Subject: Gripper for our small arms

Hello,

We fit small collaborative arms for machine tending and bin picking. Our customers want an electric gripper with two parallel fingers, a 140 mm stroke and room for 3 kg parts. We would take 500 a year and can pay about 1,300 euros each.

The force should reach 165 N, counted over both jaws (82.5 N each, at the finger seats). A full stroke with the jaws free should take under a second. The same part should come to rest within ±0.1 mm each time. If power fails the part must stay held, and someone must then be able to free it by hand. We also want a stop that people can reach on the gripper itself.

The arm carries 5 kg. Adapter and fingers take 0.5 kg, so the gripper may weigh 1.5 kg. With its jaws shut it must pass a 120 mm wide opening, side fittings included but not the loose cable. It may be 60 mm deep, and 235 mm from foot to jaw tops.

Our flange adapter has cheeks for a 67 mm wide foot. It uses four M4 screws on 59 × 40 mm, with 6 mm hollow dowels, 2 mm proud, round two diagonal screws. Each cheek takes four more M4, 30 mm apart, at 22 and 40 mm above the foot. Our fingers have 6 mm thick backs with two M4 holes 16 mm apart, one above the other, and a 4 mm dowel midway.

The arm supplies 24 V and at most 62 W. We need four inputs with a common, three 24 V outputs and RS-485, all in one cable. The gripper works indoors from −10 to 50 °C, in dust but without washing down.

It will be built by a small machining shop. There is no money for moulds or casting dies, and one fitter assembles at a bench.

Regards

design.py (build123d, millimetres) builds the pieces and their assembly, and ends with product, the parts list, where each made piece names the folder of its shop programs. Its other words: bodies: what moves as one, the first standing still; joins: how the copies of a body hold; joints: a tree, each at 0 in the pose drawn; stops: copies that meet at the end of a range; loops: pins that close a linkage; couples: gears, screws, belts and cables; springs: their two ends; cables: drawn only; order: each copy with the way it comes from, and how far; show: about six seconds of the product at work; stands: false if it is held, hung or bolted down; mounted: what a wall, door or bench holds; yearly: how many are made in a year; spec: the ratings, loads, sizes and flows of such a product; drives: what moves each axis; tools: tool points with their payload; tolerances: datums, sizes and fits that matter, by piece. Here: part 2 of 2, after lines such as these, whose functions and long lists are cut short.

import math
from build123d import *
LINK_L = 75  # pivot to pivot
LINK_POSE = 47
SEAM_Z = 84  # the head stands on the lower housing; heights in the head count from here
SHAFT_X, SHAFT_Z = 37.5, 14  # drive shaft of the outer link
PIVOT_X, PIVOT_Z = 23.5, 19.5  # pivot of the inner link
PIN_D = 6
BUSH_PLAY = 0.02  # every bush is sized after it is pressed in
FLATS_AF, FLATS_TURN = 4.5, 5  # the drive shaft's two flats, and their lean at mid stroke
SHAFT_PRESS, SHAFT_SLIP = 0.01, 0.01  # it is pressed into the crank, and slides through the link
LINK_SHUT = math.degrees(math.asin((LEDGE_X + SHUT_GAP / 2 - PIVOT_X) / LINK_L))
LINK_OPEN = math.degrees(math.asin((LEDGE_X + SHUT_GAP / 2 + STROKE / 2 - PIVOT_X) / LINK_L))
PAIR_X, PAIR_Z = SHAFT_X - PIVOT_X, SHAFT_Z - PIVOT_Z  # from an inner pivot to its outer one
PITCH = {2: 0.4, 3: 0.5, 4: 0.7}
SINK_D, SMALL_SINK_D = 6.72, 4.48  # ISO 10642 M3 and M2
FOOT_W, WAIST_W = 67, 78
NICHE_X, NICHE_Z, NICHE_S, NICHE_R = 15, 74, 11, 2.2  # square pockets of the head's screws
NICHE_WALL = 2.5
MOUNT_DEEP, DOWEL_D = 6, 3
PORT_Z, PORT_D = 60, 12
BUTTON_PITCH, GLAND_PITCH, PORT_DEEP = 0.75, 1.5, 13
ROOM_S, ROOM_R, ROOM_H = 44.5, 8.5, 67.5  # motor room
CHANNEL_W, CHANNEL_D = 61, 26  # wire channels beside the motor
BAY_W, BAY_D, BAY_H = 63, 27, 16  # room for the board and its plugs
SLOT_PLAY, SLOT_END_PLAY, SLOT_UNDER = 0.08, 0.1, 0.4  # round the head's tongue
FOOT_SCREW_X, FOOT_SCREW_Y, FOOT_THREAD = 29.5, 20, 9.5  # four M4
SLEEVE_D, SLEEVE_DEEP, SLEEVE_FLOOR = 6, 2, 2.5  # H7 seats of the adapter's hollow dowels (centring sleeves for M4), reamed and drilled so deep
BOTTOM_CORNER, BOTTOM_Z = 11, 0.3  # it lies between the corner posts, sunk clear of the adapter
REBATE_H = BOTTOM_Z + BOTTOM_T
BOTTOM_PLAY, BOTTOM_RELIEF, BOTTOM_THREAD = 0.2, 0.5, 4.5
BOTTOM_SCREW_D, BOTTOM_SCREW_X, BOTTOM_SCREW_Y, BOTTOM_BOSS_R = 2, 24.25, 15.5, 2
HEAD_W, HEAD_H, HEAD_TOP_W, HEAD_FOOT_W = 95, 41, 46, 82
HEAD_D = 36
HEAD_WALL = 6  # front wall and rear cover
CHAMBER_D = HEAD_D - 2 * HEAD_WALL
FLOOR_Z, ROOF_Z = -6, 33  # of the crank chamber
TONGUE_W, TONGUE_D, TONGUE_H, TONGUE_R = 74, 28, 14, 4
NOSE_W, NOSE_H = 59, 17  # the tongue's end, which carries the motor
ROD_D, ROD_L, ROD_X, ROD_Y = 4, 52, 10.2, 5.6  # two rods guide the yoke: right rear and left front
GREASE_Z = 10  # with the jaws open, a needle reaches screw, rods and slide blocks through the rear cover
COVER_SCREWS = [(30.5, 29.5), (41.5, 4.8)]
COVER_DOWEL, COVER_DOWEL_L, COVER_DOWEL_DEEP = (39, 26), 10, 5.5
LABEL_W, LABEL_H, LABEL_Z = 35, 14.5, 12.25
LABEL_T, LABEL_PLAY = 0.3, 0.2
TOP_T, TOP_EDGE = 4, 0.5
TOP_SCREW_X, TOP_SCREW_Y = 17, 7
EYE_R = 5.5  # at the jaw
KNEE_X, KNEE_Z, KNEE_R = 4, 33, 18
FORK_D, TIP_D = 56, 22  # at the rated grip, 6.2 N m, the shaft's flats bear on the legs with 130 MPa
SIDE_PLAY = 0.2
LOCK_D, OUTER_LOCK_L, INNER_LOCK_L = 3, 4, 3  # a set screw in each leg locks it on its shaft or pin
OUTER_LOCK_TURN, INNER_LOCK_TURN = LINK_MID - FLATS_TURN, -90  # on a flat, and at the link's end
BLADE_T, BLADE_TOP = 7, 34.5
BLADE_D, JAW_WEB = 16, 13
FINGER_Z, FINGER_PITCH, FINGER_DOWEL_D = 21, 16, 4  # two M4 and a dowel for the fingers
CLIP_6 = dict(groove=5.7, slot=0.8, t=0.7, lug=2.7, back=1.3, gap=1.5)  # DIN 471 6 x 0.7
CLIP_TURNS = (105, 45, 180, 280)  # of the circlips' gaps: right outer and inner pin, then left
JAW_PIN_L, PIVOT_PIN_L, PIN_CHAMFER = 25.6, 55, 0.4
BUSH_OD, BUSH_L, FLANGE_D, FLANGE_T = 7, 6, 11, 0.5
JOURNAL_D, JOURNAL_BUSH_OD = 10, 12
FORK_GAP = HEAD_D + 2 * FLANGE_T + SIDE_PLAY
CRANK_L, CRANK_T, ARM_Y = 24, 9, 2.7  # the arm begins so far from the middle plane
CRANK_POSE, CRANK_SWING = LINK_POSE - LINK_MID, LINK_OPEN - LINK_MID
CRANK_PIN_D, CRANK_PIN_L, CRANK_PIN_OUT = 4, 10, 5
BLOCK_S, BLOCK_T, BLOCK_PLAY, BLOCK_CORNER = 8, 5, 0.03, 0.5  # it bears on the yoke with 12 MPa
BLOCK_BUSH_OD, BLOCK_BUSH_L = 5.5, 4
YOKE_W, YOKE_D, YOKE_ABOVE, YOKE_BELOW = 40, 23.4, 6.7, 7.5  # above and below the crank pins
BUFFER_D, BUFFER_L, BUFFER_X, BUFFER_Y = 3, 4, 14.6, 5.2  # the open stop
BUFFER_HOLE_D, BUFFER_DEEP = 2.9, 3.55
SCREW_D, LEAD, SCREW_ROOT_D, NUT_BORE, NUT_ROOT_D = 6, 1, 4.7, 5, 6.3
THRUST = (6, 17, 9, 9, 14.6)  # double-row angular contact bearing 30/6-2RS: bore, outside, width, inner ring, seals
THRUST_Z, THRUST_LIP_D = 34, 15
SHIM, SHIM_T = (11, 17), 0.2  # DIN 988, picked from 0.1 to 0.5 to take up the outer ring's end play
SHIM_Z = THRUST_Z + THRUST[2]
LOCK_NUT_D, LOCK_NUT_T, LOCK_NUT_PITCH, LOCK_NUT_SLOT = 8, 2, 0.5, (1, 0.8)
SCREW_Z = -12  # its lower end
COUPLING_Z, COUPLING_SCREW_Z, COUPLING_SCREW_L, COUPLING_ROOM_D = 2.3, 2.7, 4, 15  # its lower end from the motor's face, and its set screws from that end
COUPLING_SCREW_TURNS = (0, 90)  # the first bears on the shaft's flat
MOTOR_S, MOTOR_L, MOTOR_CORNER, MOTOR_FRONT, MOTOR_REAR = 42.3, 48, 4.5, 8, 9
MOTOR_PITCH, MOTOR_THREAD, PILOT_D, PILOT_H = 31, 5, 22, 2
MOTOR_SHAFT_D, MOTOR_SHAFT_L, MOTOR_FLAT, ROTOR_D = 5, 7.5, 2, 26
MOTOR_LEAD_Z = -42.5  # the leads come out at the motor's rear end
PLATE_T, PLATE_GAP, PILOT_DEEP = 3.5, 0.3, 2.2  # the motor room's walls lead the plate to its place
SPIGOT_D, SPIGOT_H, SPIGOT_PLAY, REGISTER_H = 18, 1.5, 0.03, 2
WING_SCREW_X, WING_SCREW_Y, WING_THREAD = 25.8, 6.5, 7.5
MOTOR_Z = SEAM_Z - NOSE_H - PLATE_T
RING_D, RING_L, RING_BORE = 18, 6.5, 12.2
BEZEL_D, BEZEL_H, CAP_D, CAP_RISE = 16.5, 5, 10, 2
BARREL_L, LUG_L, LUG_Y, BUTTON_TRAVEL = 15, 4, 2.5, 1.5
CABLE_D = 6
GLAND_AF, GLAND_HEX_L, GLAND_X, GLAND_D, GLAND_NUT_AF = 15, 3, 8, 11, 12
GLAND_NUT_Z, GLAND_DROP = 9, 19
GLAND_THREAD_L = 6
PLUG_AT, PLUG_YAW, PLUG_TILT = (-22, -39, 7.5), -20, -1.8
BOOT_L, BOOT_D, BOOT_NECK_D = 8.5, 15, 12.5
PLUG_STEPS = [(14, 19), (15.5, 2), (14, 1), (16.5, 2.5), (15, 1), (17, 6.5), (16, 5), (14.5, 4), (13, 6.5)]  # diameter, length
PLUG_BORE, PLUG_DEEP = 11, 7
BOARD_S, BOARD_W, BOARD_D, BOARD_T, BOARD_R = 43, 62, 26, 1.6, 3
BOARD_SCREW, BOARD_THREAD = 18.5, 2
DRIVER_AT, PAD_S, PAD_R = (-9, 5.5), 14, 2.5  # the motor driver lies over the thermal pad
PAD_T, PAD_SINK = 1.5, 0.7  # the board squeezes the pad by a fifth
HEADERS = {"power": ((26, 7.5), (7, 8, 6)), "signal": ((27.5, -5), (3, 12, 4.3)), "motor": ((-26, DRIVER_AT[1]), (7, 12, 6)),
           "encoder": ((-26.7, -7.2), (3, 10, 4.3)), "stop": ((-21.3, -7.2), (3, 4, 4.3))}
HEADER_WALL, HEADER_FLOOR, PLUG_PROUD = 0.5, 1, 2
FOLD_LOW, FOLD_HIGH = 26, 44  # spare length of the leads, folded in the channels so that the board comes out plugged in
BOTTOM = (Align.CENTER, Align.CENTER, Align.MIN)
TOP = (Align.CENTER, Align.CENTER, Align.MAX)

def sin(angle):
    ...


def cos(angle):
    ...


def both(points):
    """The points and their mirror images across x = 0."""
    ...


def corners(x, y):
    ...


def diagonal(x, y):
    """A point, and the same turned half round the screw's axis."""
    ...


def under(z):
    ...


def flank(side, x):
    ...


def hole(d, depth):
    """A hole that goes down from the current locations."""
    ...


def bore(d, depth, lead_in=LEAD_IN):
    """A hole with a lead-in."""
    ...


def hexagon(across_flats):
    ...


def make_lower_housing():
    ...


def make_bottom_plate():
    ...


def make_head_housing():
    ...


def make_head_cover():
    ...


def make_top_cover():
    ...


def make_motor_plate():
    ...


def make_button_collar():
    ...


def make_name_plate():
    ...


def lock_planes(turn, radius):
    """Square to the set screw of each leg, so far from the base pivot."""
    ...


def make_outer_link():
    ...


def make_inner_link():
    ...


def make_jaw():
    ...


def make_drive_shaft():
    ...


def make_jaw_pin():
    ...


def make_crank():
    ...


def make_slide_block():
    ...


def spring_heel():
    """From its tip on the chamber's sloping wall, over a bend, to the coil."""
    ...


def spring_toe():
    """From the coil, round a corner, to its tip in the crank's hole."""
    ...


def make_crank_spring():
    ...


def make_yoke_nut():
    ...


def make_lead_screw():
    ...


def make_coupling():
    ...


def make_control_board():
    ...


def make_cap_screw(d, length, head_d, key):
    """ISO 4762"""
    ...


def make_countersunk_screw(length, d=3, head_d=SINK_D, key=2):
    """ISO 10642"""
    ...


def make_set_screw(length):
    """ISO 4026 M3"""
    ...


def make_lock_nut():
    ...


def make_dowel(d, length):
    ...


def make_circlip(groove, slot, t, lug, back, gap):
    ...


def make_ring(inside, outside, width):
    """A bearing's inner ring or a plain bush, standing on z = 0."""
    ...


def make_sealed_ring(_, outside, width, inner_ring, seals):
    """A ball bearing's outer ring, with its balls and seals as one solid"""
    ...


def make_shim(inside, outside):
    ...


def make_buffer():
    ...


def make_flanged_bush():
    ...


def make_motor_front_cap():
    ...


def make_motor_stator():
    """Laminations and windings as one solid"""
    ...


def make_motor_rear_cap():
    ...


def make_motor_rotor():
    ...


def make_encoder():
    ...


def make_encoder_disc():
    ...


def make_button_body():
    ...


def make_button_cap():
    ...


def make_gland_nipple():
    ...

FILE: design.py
def make_gland_elbow():
    with BuildPart() as elbow:
        with BuildSketch(Plane.XZ):
            with Locations((GLAND_HEX_L, -GLAND_NUT_Z)):
                Rectangle(GLAND_D - 0.5, GLAND_NUT_Z + GLAND_D / 2 + 0.7, align=Align.MIN)
        extrude(amount=GLAND_D / 2, both=True)
        fillet(elbow.edges().filter_by(Axis.Y).group_by(Axis.Z)[-1].sort_by(Axis.X)[-1], 7)
        fillet(elbow.edges().filter_by(lambda e: abs(e.center().Y) > 1 and e.center().X > GLAND_HEX_L + 0.1 and e.center().Z > 0.1 - GLAND_NUT_Z), 4.5)
        with Locations((GLAND_X + GLAND_D / 2, 0, -2)):
            Box(3.5, 4, 4.5)  # catch of the hinged lid
        with BuildSketch(Plane.XY.offset(-GLAND_NUT_Z)):
            with Locations((GLAND_X, 0)):
                add(hexagon(GLAND_NUT_AF))
        extrude(amount=-5.5)
        with Locations((GLAND_X, 0, -GLAND_NUT_Z)):
            Cylinder(GLAND_NUT_AF / 2 - 0.1, GLAND_DROP - GLAND_NUT_Z, align=TOP)
        fillet(elbow.edges().sort_by(Axis.Z)[0], 2.5)
        with Locations(under(-GLAND_DROP)), Locations((GLAND_X, 0)):
            hole(CABLE_D + 0.1, GLAND_DROP + 2)
        with Locations(flank(-1, -GLAND_HEX_L)):
            hole(CABLE_D + 1, GLAND_X - GLAND_HEX_L + 1)
    return elbow.part


def make_plug_boot():
    with BuildPart() as boot:
        Cylinder(BOOT_D / 2, BOOT_L / 2 - 0.5, align=BOTTOM)
        fillet(boot.edges().filter_by(GeomType.CIRCLE), 0.8)
        Cylinder(BOOT_NECK_D / 2, BOOT_L, align=BOTTOM)
        Hole(CABLE_D / 2 + 0.05)
    return boot.part


def make_plug_shell():
    with BuildPart() as shell:
        z = BOOT_L
        for d, length in PLUG_STEPS:
            with BuildSketch(Plane.XY.offset(z)):
                Circle(d / 2)
                if (d, length) == max(PLUG_STEPS):  # knurled ring
                    with PolarLocations(d / 2, 24):
                        Circle(0.5, mode=Mode.SUBTRACT)
            extrude(amount=length)
            z += length
        with Locations(*[(x, y, BOOT_L + 14) for x, y in both([(PLUG_STEPS[0][0] / 2, 0)])]):
            Box(1.4, BOOT_D, 6, mode=Mode.SUBTRACT)  # spanner flats
        with Locations((0, 0, z)):
            bore(PLUG_BORE, PLUG_DEEP)
    return shell.part


def make_plug_contacts():
    """Twelve pins and the insulator that parts them, as one solid"""
    with BuildPart() as insert:
        Cylinder(PLUG_BORE / 2, 1, align=BOTTOM)
        for radius, count in ((3.8, 9), (1.4, 3)):
            with PolarLocations(radius, count):
                Cylinder(0.45, PLUG_DEEP - 1, align=BOTTOM)
    return insert.part


def header_pocket(width, length):
    """The opening of a header; the notched corner keys its plug."""
    with BuildSketch() as opening:
        Rectangle(width - 2 * HEADER_WALL, length - 2 * HEADER_WALL)
        chamfer(opening.vertices().sort_by(Axis((0, 0, 0), (1, 1, 0)))[0], 0.7)
    return opening.sketch


def make_header(width, length, height):
    """Its body, without contacts and latch"""
    with BuildPart() as header:
        Box(width, length, height, align=BOTTOM)
        with BuildSketch(Plane.XY.offset(HEADER_FLOOR)):
            add(header_pocket(width, length))
        extrude(amount=height, mode=Mode.SUBTRACT)
    return header.part


def make_lead_plug(width, length, height):
    with BuildPart() as plug:
        with BuildSketch(Plane.XY.offset(HEADER_FLOOR)):
            add(header_pocket(width, length))
        extrude(amount=height - HEADER_FLOOR + PLUG_PROUD)
    return plug.part


def make_thermal_pad():
    with BuildPart() as pad:
        with BuildSketch():
            RectangleRounded(PAD_S, PAD_S, PAD_R)
        extrude(amount=PAD_T)
    return pad.part


# ======== Places ========

HEAD = Pos(0, 0, SEAM_Z)
SIDES = (Rot(0, 0, 0), Rot(0, 0, 180))  # the left finger is the right one, turned round
FRONT_REAR = (Rot(90, 0, 0), Rot(-90, 0, 0))
REACH_X, REACH_Z = LINK_L * sin(LINK_POSE), LINK_L * cos(LINK_POSE)
YOKE_Z = SEAM_Z + SHAFT_Z + CRANK_L * sin(CRANK_POSE)
SCREW_TURN = (180 + 360 * (YOKE_Z - SEAM_Z - SCREW_Z) / LEAD) % 360  # the screw's ridge lies in the nut's groove
BOARD_TOP = REBATE_H + BOARD_T
PLUG_L = BOOT_L + sum(length for _, length in PLUG_STEPS)
PLUG = Pos(*PLUG_AT) * Rot(0, 0, PLUG_YAW) * Rot(0, 90 + PLUG_TILT, 0)
BUTTON = Pos(-WAIST_W / 2, 0, PORT_Z) * Rot(0, -90, 0)
GLAND = Pos(WAIST_W / 2, 0, PORT_Z)
MOTOR = Pos(0, 0, MOTOR_Z)
SPIN = Rot(0, 0, SCREW_TURN)
SHAFTS = [side * HEAD * Pos(SHAFT_X, 0, SHAFT_Z) for side in SIDES]
PIVOTS = [side * HEAD * Pos(PIVOT_X, 0, PIVOT_Z) for side in SIDES]
JAWS = [pivot * Pos(REACH_X, 0, REACH_Z) for pivot in PIVOTS]
JAW_PINS = [jaw * eye for jaw in JAWS for eye in (Pos(PAIR_X, 0, PAIR_Z), Pos(0, 0, 0))]
CRANKS = [shaft * Rot(0, CRANK_POSE, 0) for shaft in SHAFTS]
CRANK_PINS = [crank * Pos(-CRANK_L, 0, 0) for crank in CRANKS]
BLOCKS = [pin * Rot(0, -CRANK_POSE, 0) * Rot(90, 0, 0) for pin in CRANK_PINS]
SPRINGS = [shaft * Rot(90, 0, 0) for shaft in SHAFTS]
OUTER_LOCKS = [shaft * Rot(0, LINK_POSE, 0) * plane.location for shaft in SHAFTS for plane in lock_planes(OUTER_LOCK_TURN, (FLATS_AF + SHAFT_PRESS) / 2 + OUTER_LOCK_L)]
INNER_LOCKS = [pivot * Rot(0, LINK_POSE, 0) * plane.location for pivot in PIVOTS for plane in lock_planes(INNER_LOCK_TURN, PIN_D / 2 + INNER_LOCK_L)]
COUPLING_SCREWS = [MOTOR * SPIN * Rot(0, 0, turn) * Pos(seat + COUPLING_SCREW_L, 0, COUPLING_Z + COUPLING_SCREW_Z) * Rot(0, 90, 0)
                   for turn, seat in zip(COUPLING_SCREW_TURNS, (MOTOR_FLAT, MOTOR_SHAFT_D / 2))]


def at(place):
    return [round(v, 4) for v in place.position]


def faces(places, out):
    """At the front, then at the rear of each place: z points away from the middle plane."""
    return [Pos(place.position) * face * Pos(0, 0, out) for place in places for face in FRONT_REAR]


if __name__ == "__main__":
    outer_link, inner_link, jaw, crank = make_outer_link(), make_inner_link(), make_jaw(), make_crank()
    drive_shaft, jaw_pin, pivot_bush, crank_spring = make_drive_shaft(), make_jaw_pin(), make_flanged_bush(), make_crank_spring()
    pivot_pin, crank_pin, dowel = make_dowel(PIN_D, PIVOT_PIN_L), make_dowel(CRANK_PIN_D, CRANK_PIN_L), make_dowel(DOWEL_D, COVER_DOWEL_L)
    slide_block, block_bush = make_slide_block(), make_ring(CRANK_PIN_D + BUSH_PLAY, BLOCK_BUSH_OD, BLOCK_BUSH_L)
    guide_rod, buffer = make_dowel(ROD_D, ROD_L), make_buffer()
    journal_bush, pin_clip = make_ring(JOURNAL_D, JOURNAL_BUSH_OD, HEAD_WALL), make_circlip(**CLIP_6)
    short_screw, long_screw, bottom_screw = make_countersunk_screw(8), make_countersunk_screw(10), make_countersunk_screw(6, BOTTOM_SCREW_D, SMALL_SINK_D, 1.3)
    pocket_screw, plate_screw, board_screw = make_cap_screw(4, 10, 7, 3), make_cap_screw(3, 10, 5.5, 2.5), make_cap_screw(2, 4, 3.8, 1.5)
    outer_lock, inner_lock, coupling_screw = make_set_screw(OUTER_LOCK_L), make_set_screw(INNER_LOCK_L), make_set_screw(COUPLING_SCREW_L)
    clip_turns = [turn for turn in CLIP_TURNS for _ in FRONT_REAR]
    header = {name: Pos(*place, BOARD_TOP) for name, (place, _) in HEADERS.items()}
    assembly = Compound(children=[
        Location((0, 0, 0)) * make_lower_housing(),  # Lower housing-1
        Pos(0, 0, BOTTOM_Z) * make_bottom_plate(),  # Bottom plate-1
        HEAD * make_head_housing(),  # Head housing-1
        HEAD * Pos(0, CHAMBER_D / 2, 0) * make_head_cover(),  # Head cover-1
        HEAD * Pos(0, 0, HEAD_H) * make_top_cover(),  # Top cover-1
        HEAD * Pos(0, LABEL_T - HEAD_D / 2, LABEL_Z) * Rot(90, 0, 0) * make_name_plate(),  # Name plate-1
        *[shaft * Rot(0, LINK_POSE, 0) * outer_link for shaft in SHAFTS],  # Outer link
        *[pivot * Rot(0, LINK_POSE, 0) * inner_link for pivot in PIVOTS],  # Inner link
        *[place * jaw for place in JAWS],  # Jaw
        *[place * Rot(90, 0, 0) * jaw_pin for place in JAW_PINS],  # Jaw pin
        *[place * Rot(0, 0, turn) * pin_clip for place, turn in zip(faces(JAW_PINS, TIP_D / 2 + SIDE_PLAY), clip_turns)],  # Jaw circlip
        *[place * pivot_bush for place in faces(JAW_PINS, JAW_WEB / 2)],  # Jaw bush
        *[place * pivot_bush for place in faces(PIVOTS, HEAD_D / 2)],  # Pivot bush
        *[pivot * Pos(0, PIVOT_PIN_L / 2, 0) * Rot(90, 0, 0) * pivot_pin for pivot in PIVOTS],  # Pivot pin
        *[place * Rot(0, FLATS_TURN, 0) * Rot(90, 0, 0) * drive_shaft for place in CRANKS],  # Drive shaft
        *[place * outer_lock for place in OUTER_LOCKS],  # Shaft set screw, thread lock
        *[place * inner_lock for place in INNER_LOCKS],  # Pin set screw, thread lock
        *[place * journal_bush for place in faces(SHAFTS, CHAMBER_D / 2)],  # Journal bush
        *[place * crank for place in CRANKS],  # Crank
        *[place * crank_spring for place in SPRINGS],  # Crank spring
        *[place * Pos(0, CRANK_PIN_OUT - ARM_Y, 0) * Rot(90, 0, 0) * crank_pin for place in CRANK_PINS],  # Crank pin
        *[place * slide_block for place in BLOCKS],  # Slide block
        *[place * Pos(0, 0, -BLOCK_BUSH_L / 2) * block_bush for place in BLOCKS],  # Block bush
        Pos(0, 0, YOKE_Z) * make_yoke_nut(),  # Yoke nut-1
        *[Pos(x, y, YOKE_Z + YOKE_ABOVE - BUFFER_DEEP) * buffer for x, y in diagonal(BUFFER_X, BUFFER_Y)],  # Buffer
        *[HEAD * Pos(x, y, HEAD_H - ROD_L) * guide_rod for x, y in diagonal(ROD_X, ROD_Y)],  # Guide rod
        HEAD * Pos(0, 0, SCREW_Z) * SPIN * make_lead_screw(),  # Lead screw-1
        HEAD * Pos(0, 0, THRUST_Z) * make_sealed_ring(*THRUST),  # Thrust bearing outer ring-1
        HEAD * Pos(0, 0, THRUST_Z) * make_ring(THRUST[0], THRUST[3], THRUST[2]),  # Thrust bearing inner ring-1
        HEAD * Pos(0, 0, SHIM_Z) * make_shim(*SHIM),  # Bearing shim-1
        HEAD * Pos(0, 0, SHIM_Z) * make_lock_nut(),  # Bearing nut, thread lock-1
        MOTOR * Pos(0, 0, COUPLING_Z) * SPIN * make_coupling(),  # Coupling-1
        *[place * coupling_screw for place in COUPLING_SCREWS],  # Coupling set screw, thread lock
        MOTOR * make_motor_plate(),  # Motor plate-1
        MOTOR * make_motor_front_cap(),  # Motor front cap-1
        MOTOR * make_motor_stator(),  # Motor stator-1
        MOTOR * make_motor_rear_cap(),  # Motor rear cap-1
        MOTOR * SPIN * make_motor_rotor(),  # Motor rotor-1
        MOTOR * Pos(0, 0, -MOTOR_L) * make_encoder(),  # Encoder-1
        MOTOR * Pos(0, 0, -MOTOR_L) * make_encoder_disc(),  # Encoder disc-1
        *[MOTOR * Pos(x, y, PLATE_T) * short_screw for x, y in corners(MOTOR_PITCH / 2, MOTOR_PITCH / 2)],  # Motor screw, thread lock
        *[MOTOR * Pos(x, y, 0) * Rot(180, 0, 0) * plate_screw for x, y in corners(WING_SCREW_X, WING_SCREW_Y)],  # Plate screw, thread lock
        *[HEAD * Pos(x, y, HEAD_H + TOP_T) * long_screw for x, y in corners(TOP_SCREW_X, TOP_SCREW_Y)],  # Top screw, thread lock
        *[HEAD * Pos(x, HEAD_D / 2, z) * Rot(-90, 0, 0) * long_screw for x, z in both(COVER_SCREWS)],  # Cover screw, thread lock
        HEAD * Pos(0, HEAD_D / 2, GREASE_Z) * Rot(-90, 0, 0) * make_countersunk_screw(5),  # Grease port screw-1
        *[HEAD * Pos(x, (CHAMBER_D + COVER_DOWEL_L) / 2, z) * Rot(90, 0, 0) * dowel for x, z in both([COVER_DOWEL])],  # Cover dowel
        *[place * pocket_screw for place in faces([Pos(x, 0, z) for x, z in both([(NICHE_X, NICHE_Z)])], TONGUE_D / 2 + NICHE_WALL)],  # Head screw, thread lock
        *[Pos(x, y, BOTTOM_Z) * Rot(180, 0, 0) * bottom_screw for x, y in corners(BOTTOM_SCREW_X, BOTTOM_SCREW_Y)],  # Bottom screw, thread lock
        Pos(0, 0, REBATE_H) * make_control_board(),  # Control board-1
        Pos(*DRIVER_AT, REBATE_H - BOTTOM_RELIEF - PAD_SINK) * make_thermal_pad(),  # Thermal pad-1
        *[Pos(x, y, BOARD_TOP) * board_screw for x, y in corners(BOARD_SCREW, BOARD_SCREW)],  # Board screw, thread lock
        header["power"] * make_header(*HEADERS["power"][1]),  # Power header-1
        header["power"] * make_lead_plug(*HEADERS["power"][1]),  # Power plug-1
        header["signal"] * make_header(*HEADERS["signal"][1]),  # Signal header-1
        header["signal"] * make_lead_plug(*HEADERS["signal"][1]),  # Signal plug-1
        header["motor"] * make_header(*HEADERS["motor"][1]),  # Motor header-1
        header["motor"] * make_lead_plug(*HEADERS["motor"][1]),  # Motor plug-1
        header["encoder"] * make_header(*HEADERS["encoder"][1]),  # Encoder header-1
        header["encoder"] * make_lead_plug(*HEADERS["encoder"][1]),  # Encoder plug-1
        header["stop"] * make_header(*HEADERS["stop"][1]),  # Stop header-1
        header["stop"] * make_lead_plug(*HEADERS["stop"][1]),  # Stop plug-1
        BUTTON * make_button_collar(),  # Button collar-1
        BUTTON * Pos(0, 0, RING_L) * make_button_body(),  # Stop button body-1
        BUTTON * Pos(0, 0, RING_L + BEZEL_H) * make_button_cap(),  # Stop button cap-1
        GLAND * make_gland_nipple(),  # Cable gland nipple-1
        GLAND * make_gland_elbow(),  # Cable gland elbow-1
        PLUG * make_plug_boot(),  # Cable plug boot-1
        PLUG * make_plug_shell(),  # Cable plug shell-1
        PLUG * Pos(0, 0, PLUG_L - PLUG_DEEP) * make_plug_contacts(),  # Cable plug contacts-1
    ])


# ======== Product ========

def copies(name, *numbers):
    return [f"{name}-{n}" for n in numbers]


def made(name, material, finish):
    return {name: {"folder": name.lower().replace(" ", "_"), "material": material, "finish": finish}}


def bought(name, sold_as, material, finish, grams, **more):
    return {name: {"bought": sold_as, "material": material, "finish": finish, "grams": grams, **more}}


def thread(male, d, pitch, start, end):
    return {"male": male, "d": d, "pitch": pitch, "from": list(start), "to": list(end)}


def put(names, way, travel, **more):
    return {"put": names, "from": list(way), "travel": travel, **more}


def screw_in(name, places):
    """Each copy along its own axis."""
    return [put([f"{name}-{n}"], [round(v, 4) for v in Plane(place).z_dir], 10) for n, place in places]


def drawing(datums, *features):
    return {"general": "ISO 2768-mK", "datums": [list(point) for point in datums], "features": [feature for group in features for feature in group]}


def placed(place, *points):
    return [{"at": list(point), "place": place} for point in points]


def bores(position, *points):
    return [{"at": list(point), "size": "H7", "position": position} for point in points]


def both_faces(x, width, z):
    """A point on the front face of a width, and one on its rear face."""
    return (x, -width / 2, z), (x, width / 2, z)


def wire(d, colour, *points):
    return {"d": d, "finish": f"{colour} rubber" if d == CABLE_D else f"{colour} plastic", "through": [["frame", list(p), list(way)] for p, way in points]}


def plug_top(name, along=0):
    (x, y), (_, _, height) = HEADERS[name]
    return (x, y + along, BOARD_TOP + height + PLUG_PROUD)


def u_turn(start, end, z, way):
    """Half a circle from one upright leg of a lead to the next: over the top (way 1) or underneath (way -1)."""
    (x0, y0), (x1, y1), span = start, end, math.dist(start, end)
    apex = ((x0 + x1) / 2, (y0 + y1) / 2, z + way * span / 2)
    return ((x0, y0, z), (0, 0, way)), (apex, ((x1 - x0) / span, (y1 - y0) / span, 0)), ((x1, y1, z), (0, 0, -way))


def fold(down, up, down_again):
    return *u_turn(down, up, FOLD_LOW, -1), *u_turn(up, down_again, FOLD_HIGH, 1)


def core(d, colour, y, z, leg_x, leg_ys, name, along):
    """From the end of the main cable's sheath, round the elbow, through the nipple and a fold to its plug."""
    x, legs = SHEATH_END[0], [(leg_x - z, leg_y) for leg_y in leg_ys]
    return wire(d, colour, ((x + z, y, SHEATH_END[2]), UP), ((x - CABLE_D, y, PORT_Z + z), LEFT), ((CHANNEL_W / 2 + 1.5, y, PORT_Z + z), LEFT),
                ((*legs[0], FOLD_HIGH + 3), DOWN), *fold(*legs), ((*legs[2], FOLD_LOW - 3), DOWN), (plug_top(name, along), DOWN))


def motor_lead(colour, along):
    up, down, z = (-23.5, along), (-28.5, along + 1), MOTOR_Z + MOTOR_LEAD_Z
    return wire(1.1, colour, ((1 - MOTOR_S / 2, along, z), LEFT), ((*up, z + 3.5), UP), *u_turn(up, down, FOLD_HIGH, 1), ((*down, FOLD_LOW), DOWN), (plug_top("motor", along), DOWN))


def stop_lead(side):
    legs = [(x + 0.45 * side, y + 0.3 * side) for x, y in ((-26.7, -9.3), (-22.4, -11.8), (-22.6, -7.6))]
    return wire(0.8, "yellow", ((LUG_X - 1, side * LUG_Y, PORT_Z - 1), DOWN), ((*legs[0], FOLD_HIGH), DOWN), *fold(*legs), ((*legs[2], BAY_H), DOWN), (plug_top("stop", side / 2), DOWN))


UP, DOWN, RIGHT, LEFT, BEHIND, BEFORE = (0, 0, 1), (0, 0, -1), (1, 0, 0), (-1, 0, 0), (0, 1, 0), (0, -1, 0)
GREY = "#363934 hard anodised aluminium"
MOTOR_NAME = "closed-loop stepper motor NEMA 17, 42 x 48, D shaft 5 (shortened to order), 24 V, 2 A, 0.55 N m, with incremental encoder 2500 lines and index"
BUTTON_NAME = "stop push button 12 mm, latching, normally closed, 36 V 2 A"
GLAND_NAME = "elbow cable gland M12 x 1.5, cable 4 to 6.5 mm"
PLUG_NAME = "circular cable plug for the 24 V supply and the signals, 12 pins, metal shell, 60 V 3 A"
BEARING_NAME = "double-row angular contact ball bearing 30/6-2RS, 6 x 17 x 9, C 3.1 kN, C0 1.39 kN"
BUSH_NAME = "flanged plain bush 6 x 7 x 6, flange 11, plastic"
CONNECTORS = {"power": "CLIK-Mate 2.0 connector, 2 pins, 3 A", "signal": "JST SH connector, 10 pins, 1 A", "motor": "CLIK-Mate 2.0 connector, 4 pins, 3 A",
              "encoder": "JST SH connector, 8 pins, 1 A", "stop": "JST SH connector, 2 pins, 1 A"}
SIGNAL_CORES = ("white", "brown", "green", "yellow", "grey", "pink", "blue", "violet", "orange", "#30b0b0")
MOTOR_PARTS = [f"{name}-1" for name in ("Motor front cap", "Motor stator", "Motor rear cap", "Motor rotor", "Encoder", "Encoder disc")]
HANDS = (("right", 1, 1), ("left", 2, -1))  # name, copy, side
FINGER_RANGE = [LINK_POSE - LINK_OPEN, LINK_POSE - LINK_SHUT]
YOKE_RANGE = [CRANK_L * (sin(CRANK_POSE) - sin(CRANK_SWING)), CRANK_L * (sin(CRANK_POSE) + sin(CRANK_SWING))]

BLOCK_RANGE = [CRANK_L * (cos(CRANK_POSE) - 1), CRANK_L * (cos(CRANK_POSE) - cos(CRANK_SWING))]
SHEATH_END = (WAIST_W / 2 + GLAND_X, 0, PORT_Z - CABLE_D)  # inside the elbow
GRIP_FORCE, GRIP_POINT = 165, Pos(-BLADE_T / 2, 0, FINGER_Z + FINGER_PITCH / 4)
LUG_X = -WAIST_W / 2 - RING_L + BARREL_L + LUG_L
HEAD_DOWELS, COVER_DOWELS = ([(x, y, z) for x, z in both([COVER_DOWEL])] for y in ((CHAMBER_D - COVER_DOWEL_DEEP) / 2, HEAD_WALL / 2))
BUSH_SEATS = both([(SHAFT_X, SHAFT_Z), (PIVOT_X, PIVOT_Z)])
YOKE_GUIDES = [(x, y, 0) for x, y in diagonal(ROD_X, ROD_Y)]
WIDE_FORK, NARROW_FORK = both_faces(0, FORK_GAP, KNEE_Z / 3), both_faces(0, JAW_WEB + SIDE_PLAY + 2 * FLANGE_T, LINK_L + EYE_R - 1)

product = {
    "name": "Electric two-finger parallel gripper, 140 mm stroke",
    "yearly": 500,
    "pieces": {
        **made("Lower housing", "aluminium 6061-T6", GREY),
        **made("Head housing", "aluminium 6061-T6", GREY),
        **made("Head cover", "aluminium 6061-T6", GREY),
        **made("Top cover", "aluminium 6061-T6", GREY),
        **made("Bottom plate", "aluminium 6061-T6", GREY),
        **made("Button collar", "aluminium 6061-T6", GREY),
        **made("Motor plate", "aluminium 6061-T6", "aluminium"),
        **made("Outer link", "aluminium 7075-T6", GREY),
        **made("Inner link", "aluminium 7075-T6", GREY),
        **made("Jaw", "aluminium 7075-T6", GREY),
        **made("Drive shaft", "stainless steel 420", "stainless steel"),
        **made("Jaw pin", "stainless steel 420", "stainless steel"),
        **made("Crank", "alloy steel 42CrMo4", "blackened steel"),
        **made("Crank spring", "spring steel", "steel"),
        **made("Slide block", "alloy steel 42CrMo4", "ground steel"),
        **made("Yoke nut", "phosphor bronze", "bronze"),
        **made("Lead screw", "alloy steel 42CrMo4", "blackened steel"),
        **made("Coupling", "alloy steel 42CrMo4", "blackened steel"),
        **made("Name plate", "PET", "#2c3a8c plastic"),
        **made("Control board", "FR4", "green"),
        **bought("Motor front cap", MOTOR_NAME, "die-cast aluminium", "aluminium", 28,
                 threads=[thread(False, 3, PITCH[3], (x, y, 0), (x, y, -MOTOR_THREAD)) for x, y in corners(MOTOR_PITCH / 2, MOTOR_PITCH / 2)]),
        **bought("Motor stator", MOTOR_NAME, "laminated steel", "black paint", 215),
        **bought("Motor rear cap", MOTOR_NAME, "die-cast aluminium", "aluminium", 28),
        **bought("Motor rotor", MOTOR_NAME, "laminated steel", "ground steel", 95),
        **bought("Encoder", MOTOR_NAME, "PBT-GF30", "black plastic", 12),
        **bought("Encoder disc", MOTOR_NAME, "aluminium", "aluminium", 2),
        **bought("Thrust bearing outer ring", BEARING_NAME, "bearing steel 100Cr6", "ground steel", 7.5),
        **bought("Thrust bearing inner ring", BEARING_NAME, "bearing steel 100Cr6", "ground steel", 2.5),
        **bought("Bearing nut, thread lock", "slotted round nut M6 x 0.5, 8 wide, 2 thick, stainless", "stainless steel", "stainless steel", 0.3,
                 threads=[thread(False, THRUST[0], LOCK_NUT_PITCH, (0, 0, 0), (0, 0, LOCK_NUT_T))]),
        **bought("Jaw bush", BUSH_NAME, "filled polymer with solid lubricant", "dark grey plastic", 0.13),
        **bought("Pivot bush", BUSH_NAME, "filled polymer with solid lubricant", "dark grey plastic", 0.13),
        **bought("Journal bush", "wrapped composite bush 10 x 12 x 6", "mild steel strip with sintered bronze and PTFE lining", "tin-plated steel", 1.5),
        **bought("Pivot pin", "hardened dowel pin 6 m6 x 55, stainless, ISO 8734", "hardened stainless steel", "stainless steel", 12.1),
        **bought("Crank pin", "hardened dowel pin 4 m6 x 10, steel, ISO 8734", "hardened steel, 60 HRC", "ground steel", 0.98),
        **bought("Block bush", "wrapped composite bush 4 x 5.5 x 4", "mild steel strip with sintered bronze and PTFE lining", "tin-plated steel", 0.33),
        **bought("Guide rod", "hardened and ground shaft 4 h6 x 52", "hardened steel, 60 HRC", "ground steel", 5.1),
        **bought("Buffer", "round rubber cord 3 mm, NBR 90, cut to 4", "rubber NBR", "black rubber", 0.04),
        **bought("Cover dowel", "hardened dowel pin 3 m6 x 10, steel, ISO 8734", "hardened steel, 60 HRC", "ground steel", 0.55),
        **bought("Jaw circlip", "shaft circlip DIN 471 6 x 0.7, groove 5.7 x 0.8", "spring steel", "blackened spring steel", 0.14, flexible=True),
        **bought("Bearing shim", "shim ring 11 x 17 x 0.2, steel, DIN 988", "spring steel", "steel", 0.21),
        "Head screw, thread lock": {"bought": "ISO4762 M4x10", "finish": "blackened steel"},
        "Top screw, thread lock": {"bought": "ISO10642 M3x10", "finish": "stainless steel"},
        "Cover screw, thread lock": {"bought": "ISO10642 M3x10", "finish": "stainless steel"},
        "Grease port screw": {"bought": "ISO10642 M3x5", "finish": "stainless steel"},
        "Plate screw, thread lock": {"bought": "ISO4762 M3x10", "finish": "blackened steel"},
        "Motor screw, thread lock": {"bought": "ISO10642 M3x8", "finish": "stainless steel"},
        "Bottom screw, thread lock": {"bought": "ISO10642 M2x6", "finish": "stainless steel"},
        "Board screw, thread lock": {"bought": "ISO4762 M2x4"},
        "Coupling set screw, thread lock": {"bought": "ISO4026 M3x4"},
        "Shaft set screw, thread lock": {"bought": "ISO4026 M3x4", "finish": "blackened steel"},
        "Pin set screw, thread lock": {"bought": "ISO4026 M3x3", "finish": "blackened steel"},
        **bought("Thermal pad", "thermal gap pad 14 x 14 x 1.5, 3 W/mK", "silicone", "#7fa6c9 plastic", 0.8),
        **bought("Stop button body", BUTTON_NAME, "PA6", "black plastic", 4, threads=[thread(True, PORT_D, BUTTON_PITCH, (0, 0, 0), (0, 0, -BARREL_L))]),
        **bought("Stop button cap", BUTTON_NAME, "PA6", "#d0303a plastic", 0.5),
        **bought("Cable gland nipple", GLAND_NAME, "nickel-plated brass", "nickel", 7, threads=[thread(True, PORT_D, GLAND_PITCH, (0, 0, 0), (-GLAND_THREAD_L, 0, 0))]),
        **bought("Cable gland elbow", GLAND_NAME, "PA6", "black plastic", 3),
        **bought("Cable plug shell", PLUG_NAME, "nickel-plated zinc", "chrome", 22),
        **bought("Cable plug boot", PLUG_NAME, "rubber", "black rubber", 1),
        **bought("Cable plug contacts", PLUG_NAME, "gold-plated brass", "brass", 1),
        **{key: value for name, sold_as in CONNECTORS.items() for part in ("header", "plug")
           for key, value in bought(f"{name.title()} {part}", sold_as, "PA6", "#ece6d2 plastic", 0.3).items()},
    },
    "bodies": {
        "frame": ["Lower housing-1"],
        "spindle": ["Lead screw-1", "Thrust bearing inner ring-1", "Bearing nut, thread lock-1", "Coupling-1", *copies("Coupling set screw, thread lock", 1, 2),
                    "Motor rotor-1", "Encoder disc-1"],
        "yoke": ["Yoke nut-1", *copies("Buffer", 1, 2)],
        **{f"{hand} block": [f"Slide block-{n}", f"Block bush-{n}"] for hand, n, _ in HANDS},
        # The jaw pins are a push fit in the links' eyes, and turn in the jaws' bushes.
        **{f"{hand} outer link": [f"Outer link-{n}", f"Drive shaft-{n}", *copies("Shaft set screw, thread lock", 2 * n - 1, 2 * n), f"Crank-{n}", f"Crank pin-{n}",
                                  f"Jaw pin-{2 * n - 1}", *copies("Jaw circlip", 4 * n - 3, 4 * n - 2)] for hand, n, _ in HANDS},
        **{f"{hand} inner link": [f"Inner link-{n}", f"Pivot pin-{n}", *copies("Pin set screw, thread lock", 2 * n - 1, 2 * n),
                                  f"Jaw pin-{2 * n}", *copies("Jaw circlip", 4 * n - 1, 4 * n)] for hand, n, _ in HANDS},
        **{f"{hand} jaw": [f"Jaw-{n}", *copies("Jaw bush", *range(4 * n - 3, 4 * n + 1))] for hand, n, _ in HANDS},
        "stop button": ["Stop button cap-1"],
    },
    "joins": [
        *[[f"Jaw bush-{k}", f"Jaw-{(k + 3) // 4}", "press"] for k in range(1, 9)],
        *[[f"{bush}-{k}", "Head housing-1" if k % 2 else "Head cover-1", "press"] for bush in ("Pivot bush", "Journal bush") for k in range(1, 5)],
        *[[f"{a}-{n}", f"{b}-{n}", "press"] for n in (1, 2) for a, b in (("Drive shaft", "Crank"), ("Crank pin", "Crank"), ("Block bush", "Slide block"))],
        *[[buffer, "Yoke nut-1", "press"] for buffer in copies("Buffer", 1, 2)],
        *[[dowel, "Head housing-1", "press"] for dowel in copies("Cover dowel", 1, 2)],
        ["Thrust bearing inner ring-1", "Lead screw-1", "press"],
        ["Name plate-1", "Head housing-1", "glue"],
        ["Cable plug contacts-1", "Cable plug shell-1", "press"],  # the bought plug clamps its insert between the parts of its shell
        *[[f"{name.title()} header-1", "Control board-1", "solder"] for name in HEADERS],
    ],
    "joints": [
        {"name": "grip", "type": "slide", "on": "frame", "moves": "yoke", "at": [0, 0, YOKE_Z], "axis": list(DOWN), "range": YOKE_RANGE},
        {"name": "motor", "type": "hinge", "on": "frame", "moves": "spindle", "at": [0, 0, SEAM_Z + THRUST_Z], "axis": list(UP)},
        *[joint for hand, n, side in HANDS for joint in (
            {"name": f"{hand} block way", "type": "slide", "on": "yoke", "moves": f"{hand} block", "at": at(CRANK_PINS[n - 1]), "axis": [side, 0, 0], "range": BLOCK_RANGE},
            {"name": f"{hand} outer pivot", "type": "hinge", "on": "frame", "moves": f"{hand} outer link", "at": at(SHAFTS[n - 1]), "axis": [0, -side, 0], "range": FINGER_RANGE},
            {"name": f"{hand} inner pivot", "type": "hinge", "on": "frame", "moves": f"{hand} inner link", "at": at(PIVOTS[n - 1]), "axis": [0, -side, 0], "range": FINGER_RANGE},
            {"name": f"{hand} jaw pivot", "type": "hinge", "on": f"{hand} outer link", "moves": f"{hand} jaw", "at": at(JAW_PINS[2 * n - 2]), "axis": [0, side, 0], "range": FINGER_RANGE})],
        {"name": "stop", "type": "slide", "on": "frame", "moves": "stop button", "at": at(BUTTON * Pos(0, 0, RING_L + BEZEL_H)), "axis": list(RIGHT), "range": [0, BUTTON_TRAVEL]},
    ],
    "loops": [loop for hand, n, _ in HANDS for loop in (
        {"between": [f"{hand} inner link", f"{hand} jaw"], "at": at(JAW_PINS[2 * n - 1]), "axis": list(BEHIND)},
        {"between": [f"{hand} block", f"{hand} outer link"], "at": at(CRANK_PINS[n - 1]), "axis": list(BEHIND)})],
    # The controller homes by creeping at a quarter of the current into the buffers, and back to the encoder's index. It stores its count only when the stop
    # line falls with the supply, on the charge that is left in the motor's rail. The screw locks, so a part that is held through a loss of power needn't be let go.
    "stops": [{"joint": "grip", "at": YOKE_RANGE[0], "between": ["Buffer-1", "Head housing-1"]}, {"joint": "grip", "at": YOKE_RANGE[1], "between": ["Jaw-1", "Jaw-2"]}],
    "springs": [{"copy": f"Crank spring-{n}", "from": ["frame", at(SPRINGS[n - 1] * Pos(spring_heel()[0]))],
                 "to": [f"{hand} outer link", at(SPRINGS[n - 1] * Pos(spring_toe()[-1]))]} for hand, n, _ in HANDS],
    "couples": [{"follows": "motor", "drive": "grip", "ratio": -360 / LEAD, "between": ["Lead screw-1", "Yoke nut-1"], "left": True}],
    # At a thread friction of 0.15, 0.42 N m gives 680 N at the yoke and 0.49 N m gives 800 N; the motor has 0.55. 680 N is 165 N for both jaws together when
    # shut; at wider openings the controller lowers the current to keep to that. The bearing's static safety at 800 N is 2.3.
    # 37 mm/s is 2220 rpm, with the jaws free: that asks 0.04 N m of the 0.09 that are left there. The motor slows to 300 rpm to grip.
    "drives": [{"joint": "grip", "by": ["Motor stator-1", "Motor rotor-1"], "rated": 680, "peak": 800, "speed": 37, "brake": False}],
    "tools": [{"on": "Jaw-1", "at": at(JAWS[0] * GRIP_POINT), "payload_kg": 3}],
    # Rails: 24 V, 2.6 A from the robot through the round plug, fused on the board; 5 V, 0.2 A from the board's converter; 3.3 V, 0.1 A from its regulator.
    # Motor: 24 V, 2 A a phase from the board's stepper driver, by four leads to the motor plug. No brake: the screw locks itself, and holds without current.
    # At the rated force the driver loses 2.5 W, which goes through its vias and the thermal pad into the bottom plate.
    # Encoder: 5 V and three line pairs (A, B, index) to the board's receiver, by a flat cable to the encoder plug.
    # Stop button: its closed contact, fed from 24 V by two wires to the stop plug, holds both the switch in the motor's rail and the driver's enable pin on.
    # Four inputs of either polarity and their common, three outputs that source 24 V, and RS-485: by the signal plug and the main cable.
    "cables": [
        wire(CABLE_D, "black", (SHEATH_END, DOWN), ((WAIST_W / 2 + GLAND_X, 0, PORT_Z - GLAND_DROP), DOWN), ((46.5, 5, 22), (-0.05, 0.5, -0.87)), ((33, 27, 5.5), (-0.85, 0.5, -0.15)),
             ((0, 33, 3.2), LEFT), ((-36, 28, 4.5), (-0.9, -0.4, 0)), ((-54, -3, 4.7), BEFORE), ((-40, -31, 6), (0.78, -0.62, 0.06)),
             (PLUG_AT, (cos(PLUG_YAW), sin(PLUG_YAW), -sin(PLUG_TILT)))),
        *[core(1.3, colour, -1.7, 0.7 * side, 26.6, (-7.4, 0.6, 8.6), "power", side) for colour, side in (("red", 1), ("black", -1))],
        *[core(0.75, colour, row - 0.6, 0.8 * (k % 3 - 1), 23, (6.4 + row, 1.8 - row, row - 7.6), "signal", k - 4.5)
          for k, colour in enumerate(SIGNAL_CORES) for row in [0.8 * (k // 3)]],
        *[motor_lead(colour, along) for colour, along in (("black", -3), ("green", -1), ("red", 1), ("blue", 3))],
        wire(0.9, "grey", ((-13.9, -5.4, 13), LEFT), ((-19.5, -5.4, 13), LEFT), ((-22.5, -5.4, 16), UP),
             *u_turn((-22.5, -5.4), HEADERS["encoder"][0], FOLD_HIGH - 6, 1), (plug_top("encoder"), DOWN)),
        *[stop_lead(side) for side in (1, -1)],
    ],
    "order": [
        {"put": ["Head housing-1"]},
        put(copies("Journal bush", 1, 3) + copies("Pivot bush", 1, 3), BEFORE, 10),
        put(copies("Cover dowel", 1, 2), BEHIND, 15),
        *[{"group": f"{hand} crank", "steps": [{"put": [f"Crank-{n}"]}, put([f"Crank pin-{n}"], (0, side, 0), 10), put([f"Crank spring-{n}"], (0, side, 0), 25)]}
          for hand, n, side in HANDS],
        *[{"group": f"{hand} block", "steps": [{"put": [f"Slide block-{n}"]}, put([f"Block bush-{n}"], BEHIND, 10)]} for hand, n, _ in HANDS],
        {"group": "yoke", "steps": [{"put": ["Yoke nut-1"]}, put(copies("Buffer", 1, 2), UP, 10)]},
        # The head lies on its front, and each of these rests on the one before. A second hand winds each spring's heel in, clear of the wall.
        *[put([f"@{group}"], BEHIND, 41) for group in ("right crank", "right block", "yoke", "left block", "left crank")],
        put(copies("Guide rod", 1, 2), UP, 55),
        {"group": "cover", "steps": [{"put": ["Head cover-1"]}, put(copies("Journal bush", 2, 4) + copies("Pivot bush", 2, 4), BEHIND, 10)]},
        put(["@cover"], BEHIND, 15),  # for service it comes off again once the links' set screws are slackened and their shafts and pins are out
        put(copies("Cover screw, thread lock", 1, 2, 3, 4) + ["Grease port screw-1"], BEHIND, 15),
        {"group": "screw", "steps": [
            {"put": ["Lead screw-1"]},
            put(["Thrust bearing outer ring-1", "Thrust bearing inner ring-1"], UP, 15),
            put(["Bearing nut, thread lock-1"], UP, 10)]},
        put(["@screw"], UP, 60, lead=-LEAD, at=[0, 0, SEAM_Z]),
        put(["Bearing shim-1"], UP, 10),
        put(["Top cover-1"], UP, 10),
        put(copies("Top screw, thread lock", 1, 2, 3, 4), UP, 15),
        *[step for hand, n, side in HANDS for step in (
            put([f"Outer link-{n}"], (side, 0, 0), 25),
            put([f"Drive shaft-{n}"], BEFORE, 61),  # it slides through the front leg, which clocks it; the link is swung until it finds the crank, and it is pressed flush
            *screw_in("Shaft set screw, thread lock", [(k, OUTER_LOCKS[k - 1]) for k in (2 * n - 1, 2 * n)]),
            put([f"Inner link-{n}"], UP, 40),
            put([f"Pivot pin-{n}"], BEFORE, 61),
            *screw_in("Pin set screw, thread lock", [(k, INNER_LOCKS[k - 1]) for k in (2 * n - 1, 2 * n)]),
            {"group": f"{hand} jaw", "steps": [
                {"put": [f"Jaw-{n}"]},
                put(copies("Jaw bush", 4 * n - 3, 4 * n - 1), BEFORE, 12),
                put(copies("Jaw bush", 4 * n - 2, 4 * n), BEHIND, 12)]},
            put([f"@{hand} jaw"], (side * sin(30), 0, cos(30)), 25))],
        put(copies("Jaw pin", 1, 2, 3, 4), BEFORE, 30),
        put(copies("Jaw circlip", 1, 3, 5, 7), BEFORE, 8),
        put(copies("Jaw circlip", 2, 4, 6, 8), BEHIND, 8),
        put(["Lower housing-1"], DOWN, 25),
        put(copies("Head screw, thread lock", 1, 3), BEFORE, 25),
        put(copies("Head screw, thread lock", 2, 4), BEHIND, 25),
        {"group": "motor", "steps": [
            {"put": MOTOR_PARTS},
            put(["Coupling-1"], UP, 10),  # set on a feeler gauge, 0.3 clear of the motor's pilot
            *screw_in("Coupling set screw, thread lock", enumerate(COUPLING_SCREWS, 1)),
            put(["Motor plate-1"], UP, 15),
            put(copies("Motor screw, thread lock", 1, 2, 3, 4), UP, 15)]},
        put(["@motor"], DOWN, 80),  # the release key turns the screw until its hexagon drops into the coupling
        put(copies("Plate screw, thread lock", 1, 2, 3, 4), DOWN, 80),
        put(["Button collar-1"], LEFT, 10),
        put(["Stop button body-1", "Stop button cap-1"], LEFT, 25),
        put(["Cable gland nipple-1", "Cable gland elbow-1"], RIGHT, 15),  # button and gland go in after the motor, whose plate has to pass their leads
        {"group": "electronics", "steps": [
            {"put": ["Bottom plate-1"]},
            put(["Thermal pad-1"], UP, 10),
            # The headers are soldered with the board's other parts. The plugs hang on their leads, and go in just before the foot is closed
            {"group": "board", "steps": [{"put": ["Control board-1"]}, *[put([f"{name.title()} header-1", f"{name.title()} plug-1"], UP, 12) for name in HEADERS]]},
            put(["@board"], UP, 10),
            put(copies("Board screw, thread lock", 1, 2, 3, 4), UP, 10)]},
        put(["@electronics"], DOWN, 20),
        put(copies("Bottom screw, thread lock", 1, 2, 3, 4), DOWN, 15),
        put(["Name plate-1"], BEFORE, 10),
        put(["Cable plug boot-1", "Cable plug shell-1", "Cable plug contacts-1"], BEFORE, 20),
    ],
    "show": [{"move": {"grip": YOKE_RANGE[1]}, "seconds": 1.5}, {"move": {"grip": YOKE_RANGE[0]}, "seconds": 1.5},
             {"move": {"grip": 13}, "seconds": 1.2}, {"move": {"grip": 13}, "seconds": 0.6}, {"move": {"grip": 0}, "seconds": 1.2}],
    "stands": False,
    "mounted": ["Lower housing-1"],
    "spec": {"grams": 1430, "volts": 24, "watts": 62, "celsius": [-10, 50],
             "loads": [{"on": f"Jaw-{n}", "newtons": GRIP_FORCE / 2, "way": [side, 0, 0], "at": at(JAWS[n - 1] * GRIP_POINT)} for _, n, side in HANDS]},
    # With all faces at their limits the tongue still enters its slot, and the forks keep 0.06 of side play. Fitting faces are masked for anodising.
    "tolerances": {
        "Head housing": drawing([(SHAFT_X, CHAMBER_D / 2, PIVOT_Z + 4), *HEAD_DOWELS],
                                bores(0.02, *HEAD_DOWELS, *[(x, (HEAD_WALL - HEAD_D) / 2, z) for x, z in BUSH_SEATS], *[(x, y, THRUST_Z) for x, y, _ in YOKE_GUIDES]),
                                bores(0.04, (THRUST[1] / 2, 0, THRUST_Z + 2)),
                                placed(0.02, *both_faces(0, TONGUE_D, -TONGUE_H + 2), *[(x, 0, z) for x, z in both([(TONGUE_W / 2, -TONGUE_H / 2)])]),
                                placed(0.04, (0, -HEAD_D / 2, ROOF_Z), (0, -CHAMBER_D / 2, SHAFT_Z)), placed(0.1, (SPIGOT_D, 0, -NOSE_H))),
        "Head cover": drawing([(LABEL_W / 2, 0, LABEL_Z), *COVER_DOWELS],
                              bores(0.02, *COVER_DOWELS, *[(x, HEAD_WALL / 2, z) for x, z in BUSH_SEATS]), placed(0.04, (LABEL_W / 2, HEAD_WALL, LABEL_Z))),
        "Lower housing": drawing([(0, HEAD_D / 2 - 1, SEAM_Z)],
                                 placed(0.02, *both_faces(0, TONGUE_D + SLOT_PLAY, NICHE_Z), *[(x, 0, z) for x, z in both([((TONGUE_W + SLOT_END_PLAY) / 2, NICHE_Z)])]),
                                 placed(0.1, (0, HEAD_D / 2, ROOM_H)), bores(0.02, *[(x, -y, SLEEVE_DEEP / 2) for x, y in diagonal(FOOT_SCREW_X, FOOT_SCREW_Y)])),
        **{link: drawing([WIDE_FORK[0]], placed(0.03, *WIDE_FORK, *NARROW_FORK), bores(0.03, (0, TIP_D / 2 - 1, LINK_L))) for link in ("Outer link", "Inner link")},
        "Jaw": drawing([(0, -JAW_WEB / 2, 1 - EYE_R), (0, 0, 0), (PAIR_X, 0, PAIR_Z)], placed(0.03, *both_faces(0, JAW_WEB, 1 - EYE_R)), bores(0.02, (0, 1, 0), (PAIR_X, 1, PAIR_Z))),
        "Yoke nut": drawing([(0, YOKE_D / 2 - 1, YOKE_ABOVE), *YOKE_GUIDES], bores(0.02, *YOKE_GUIDES),
                            placed(0.012, *[(x, 0, z) for x, z in corners(YOKE_W / 2 - 2, BLOCK_S / 2)])),
    },
}
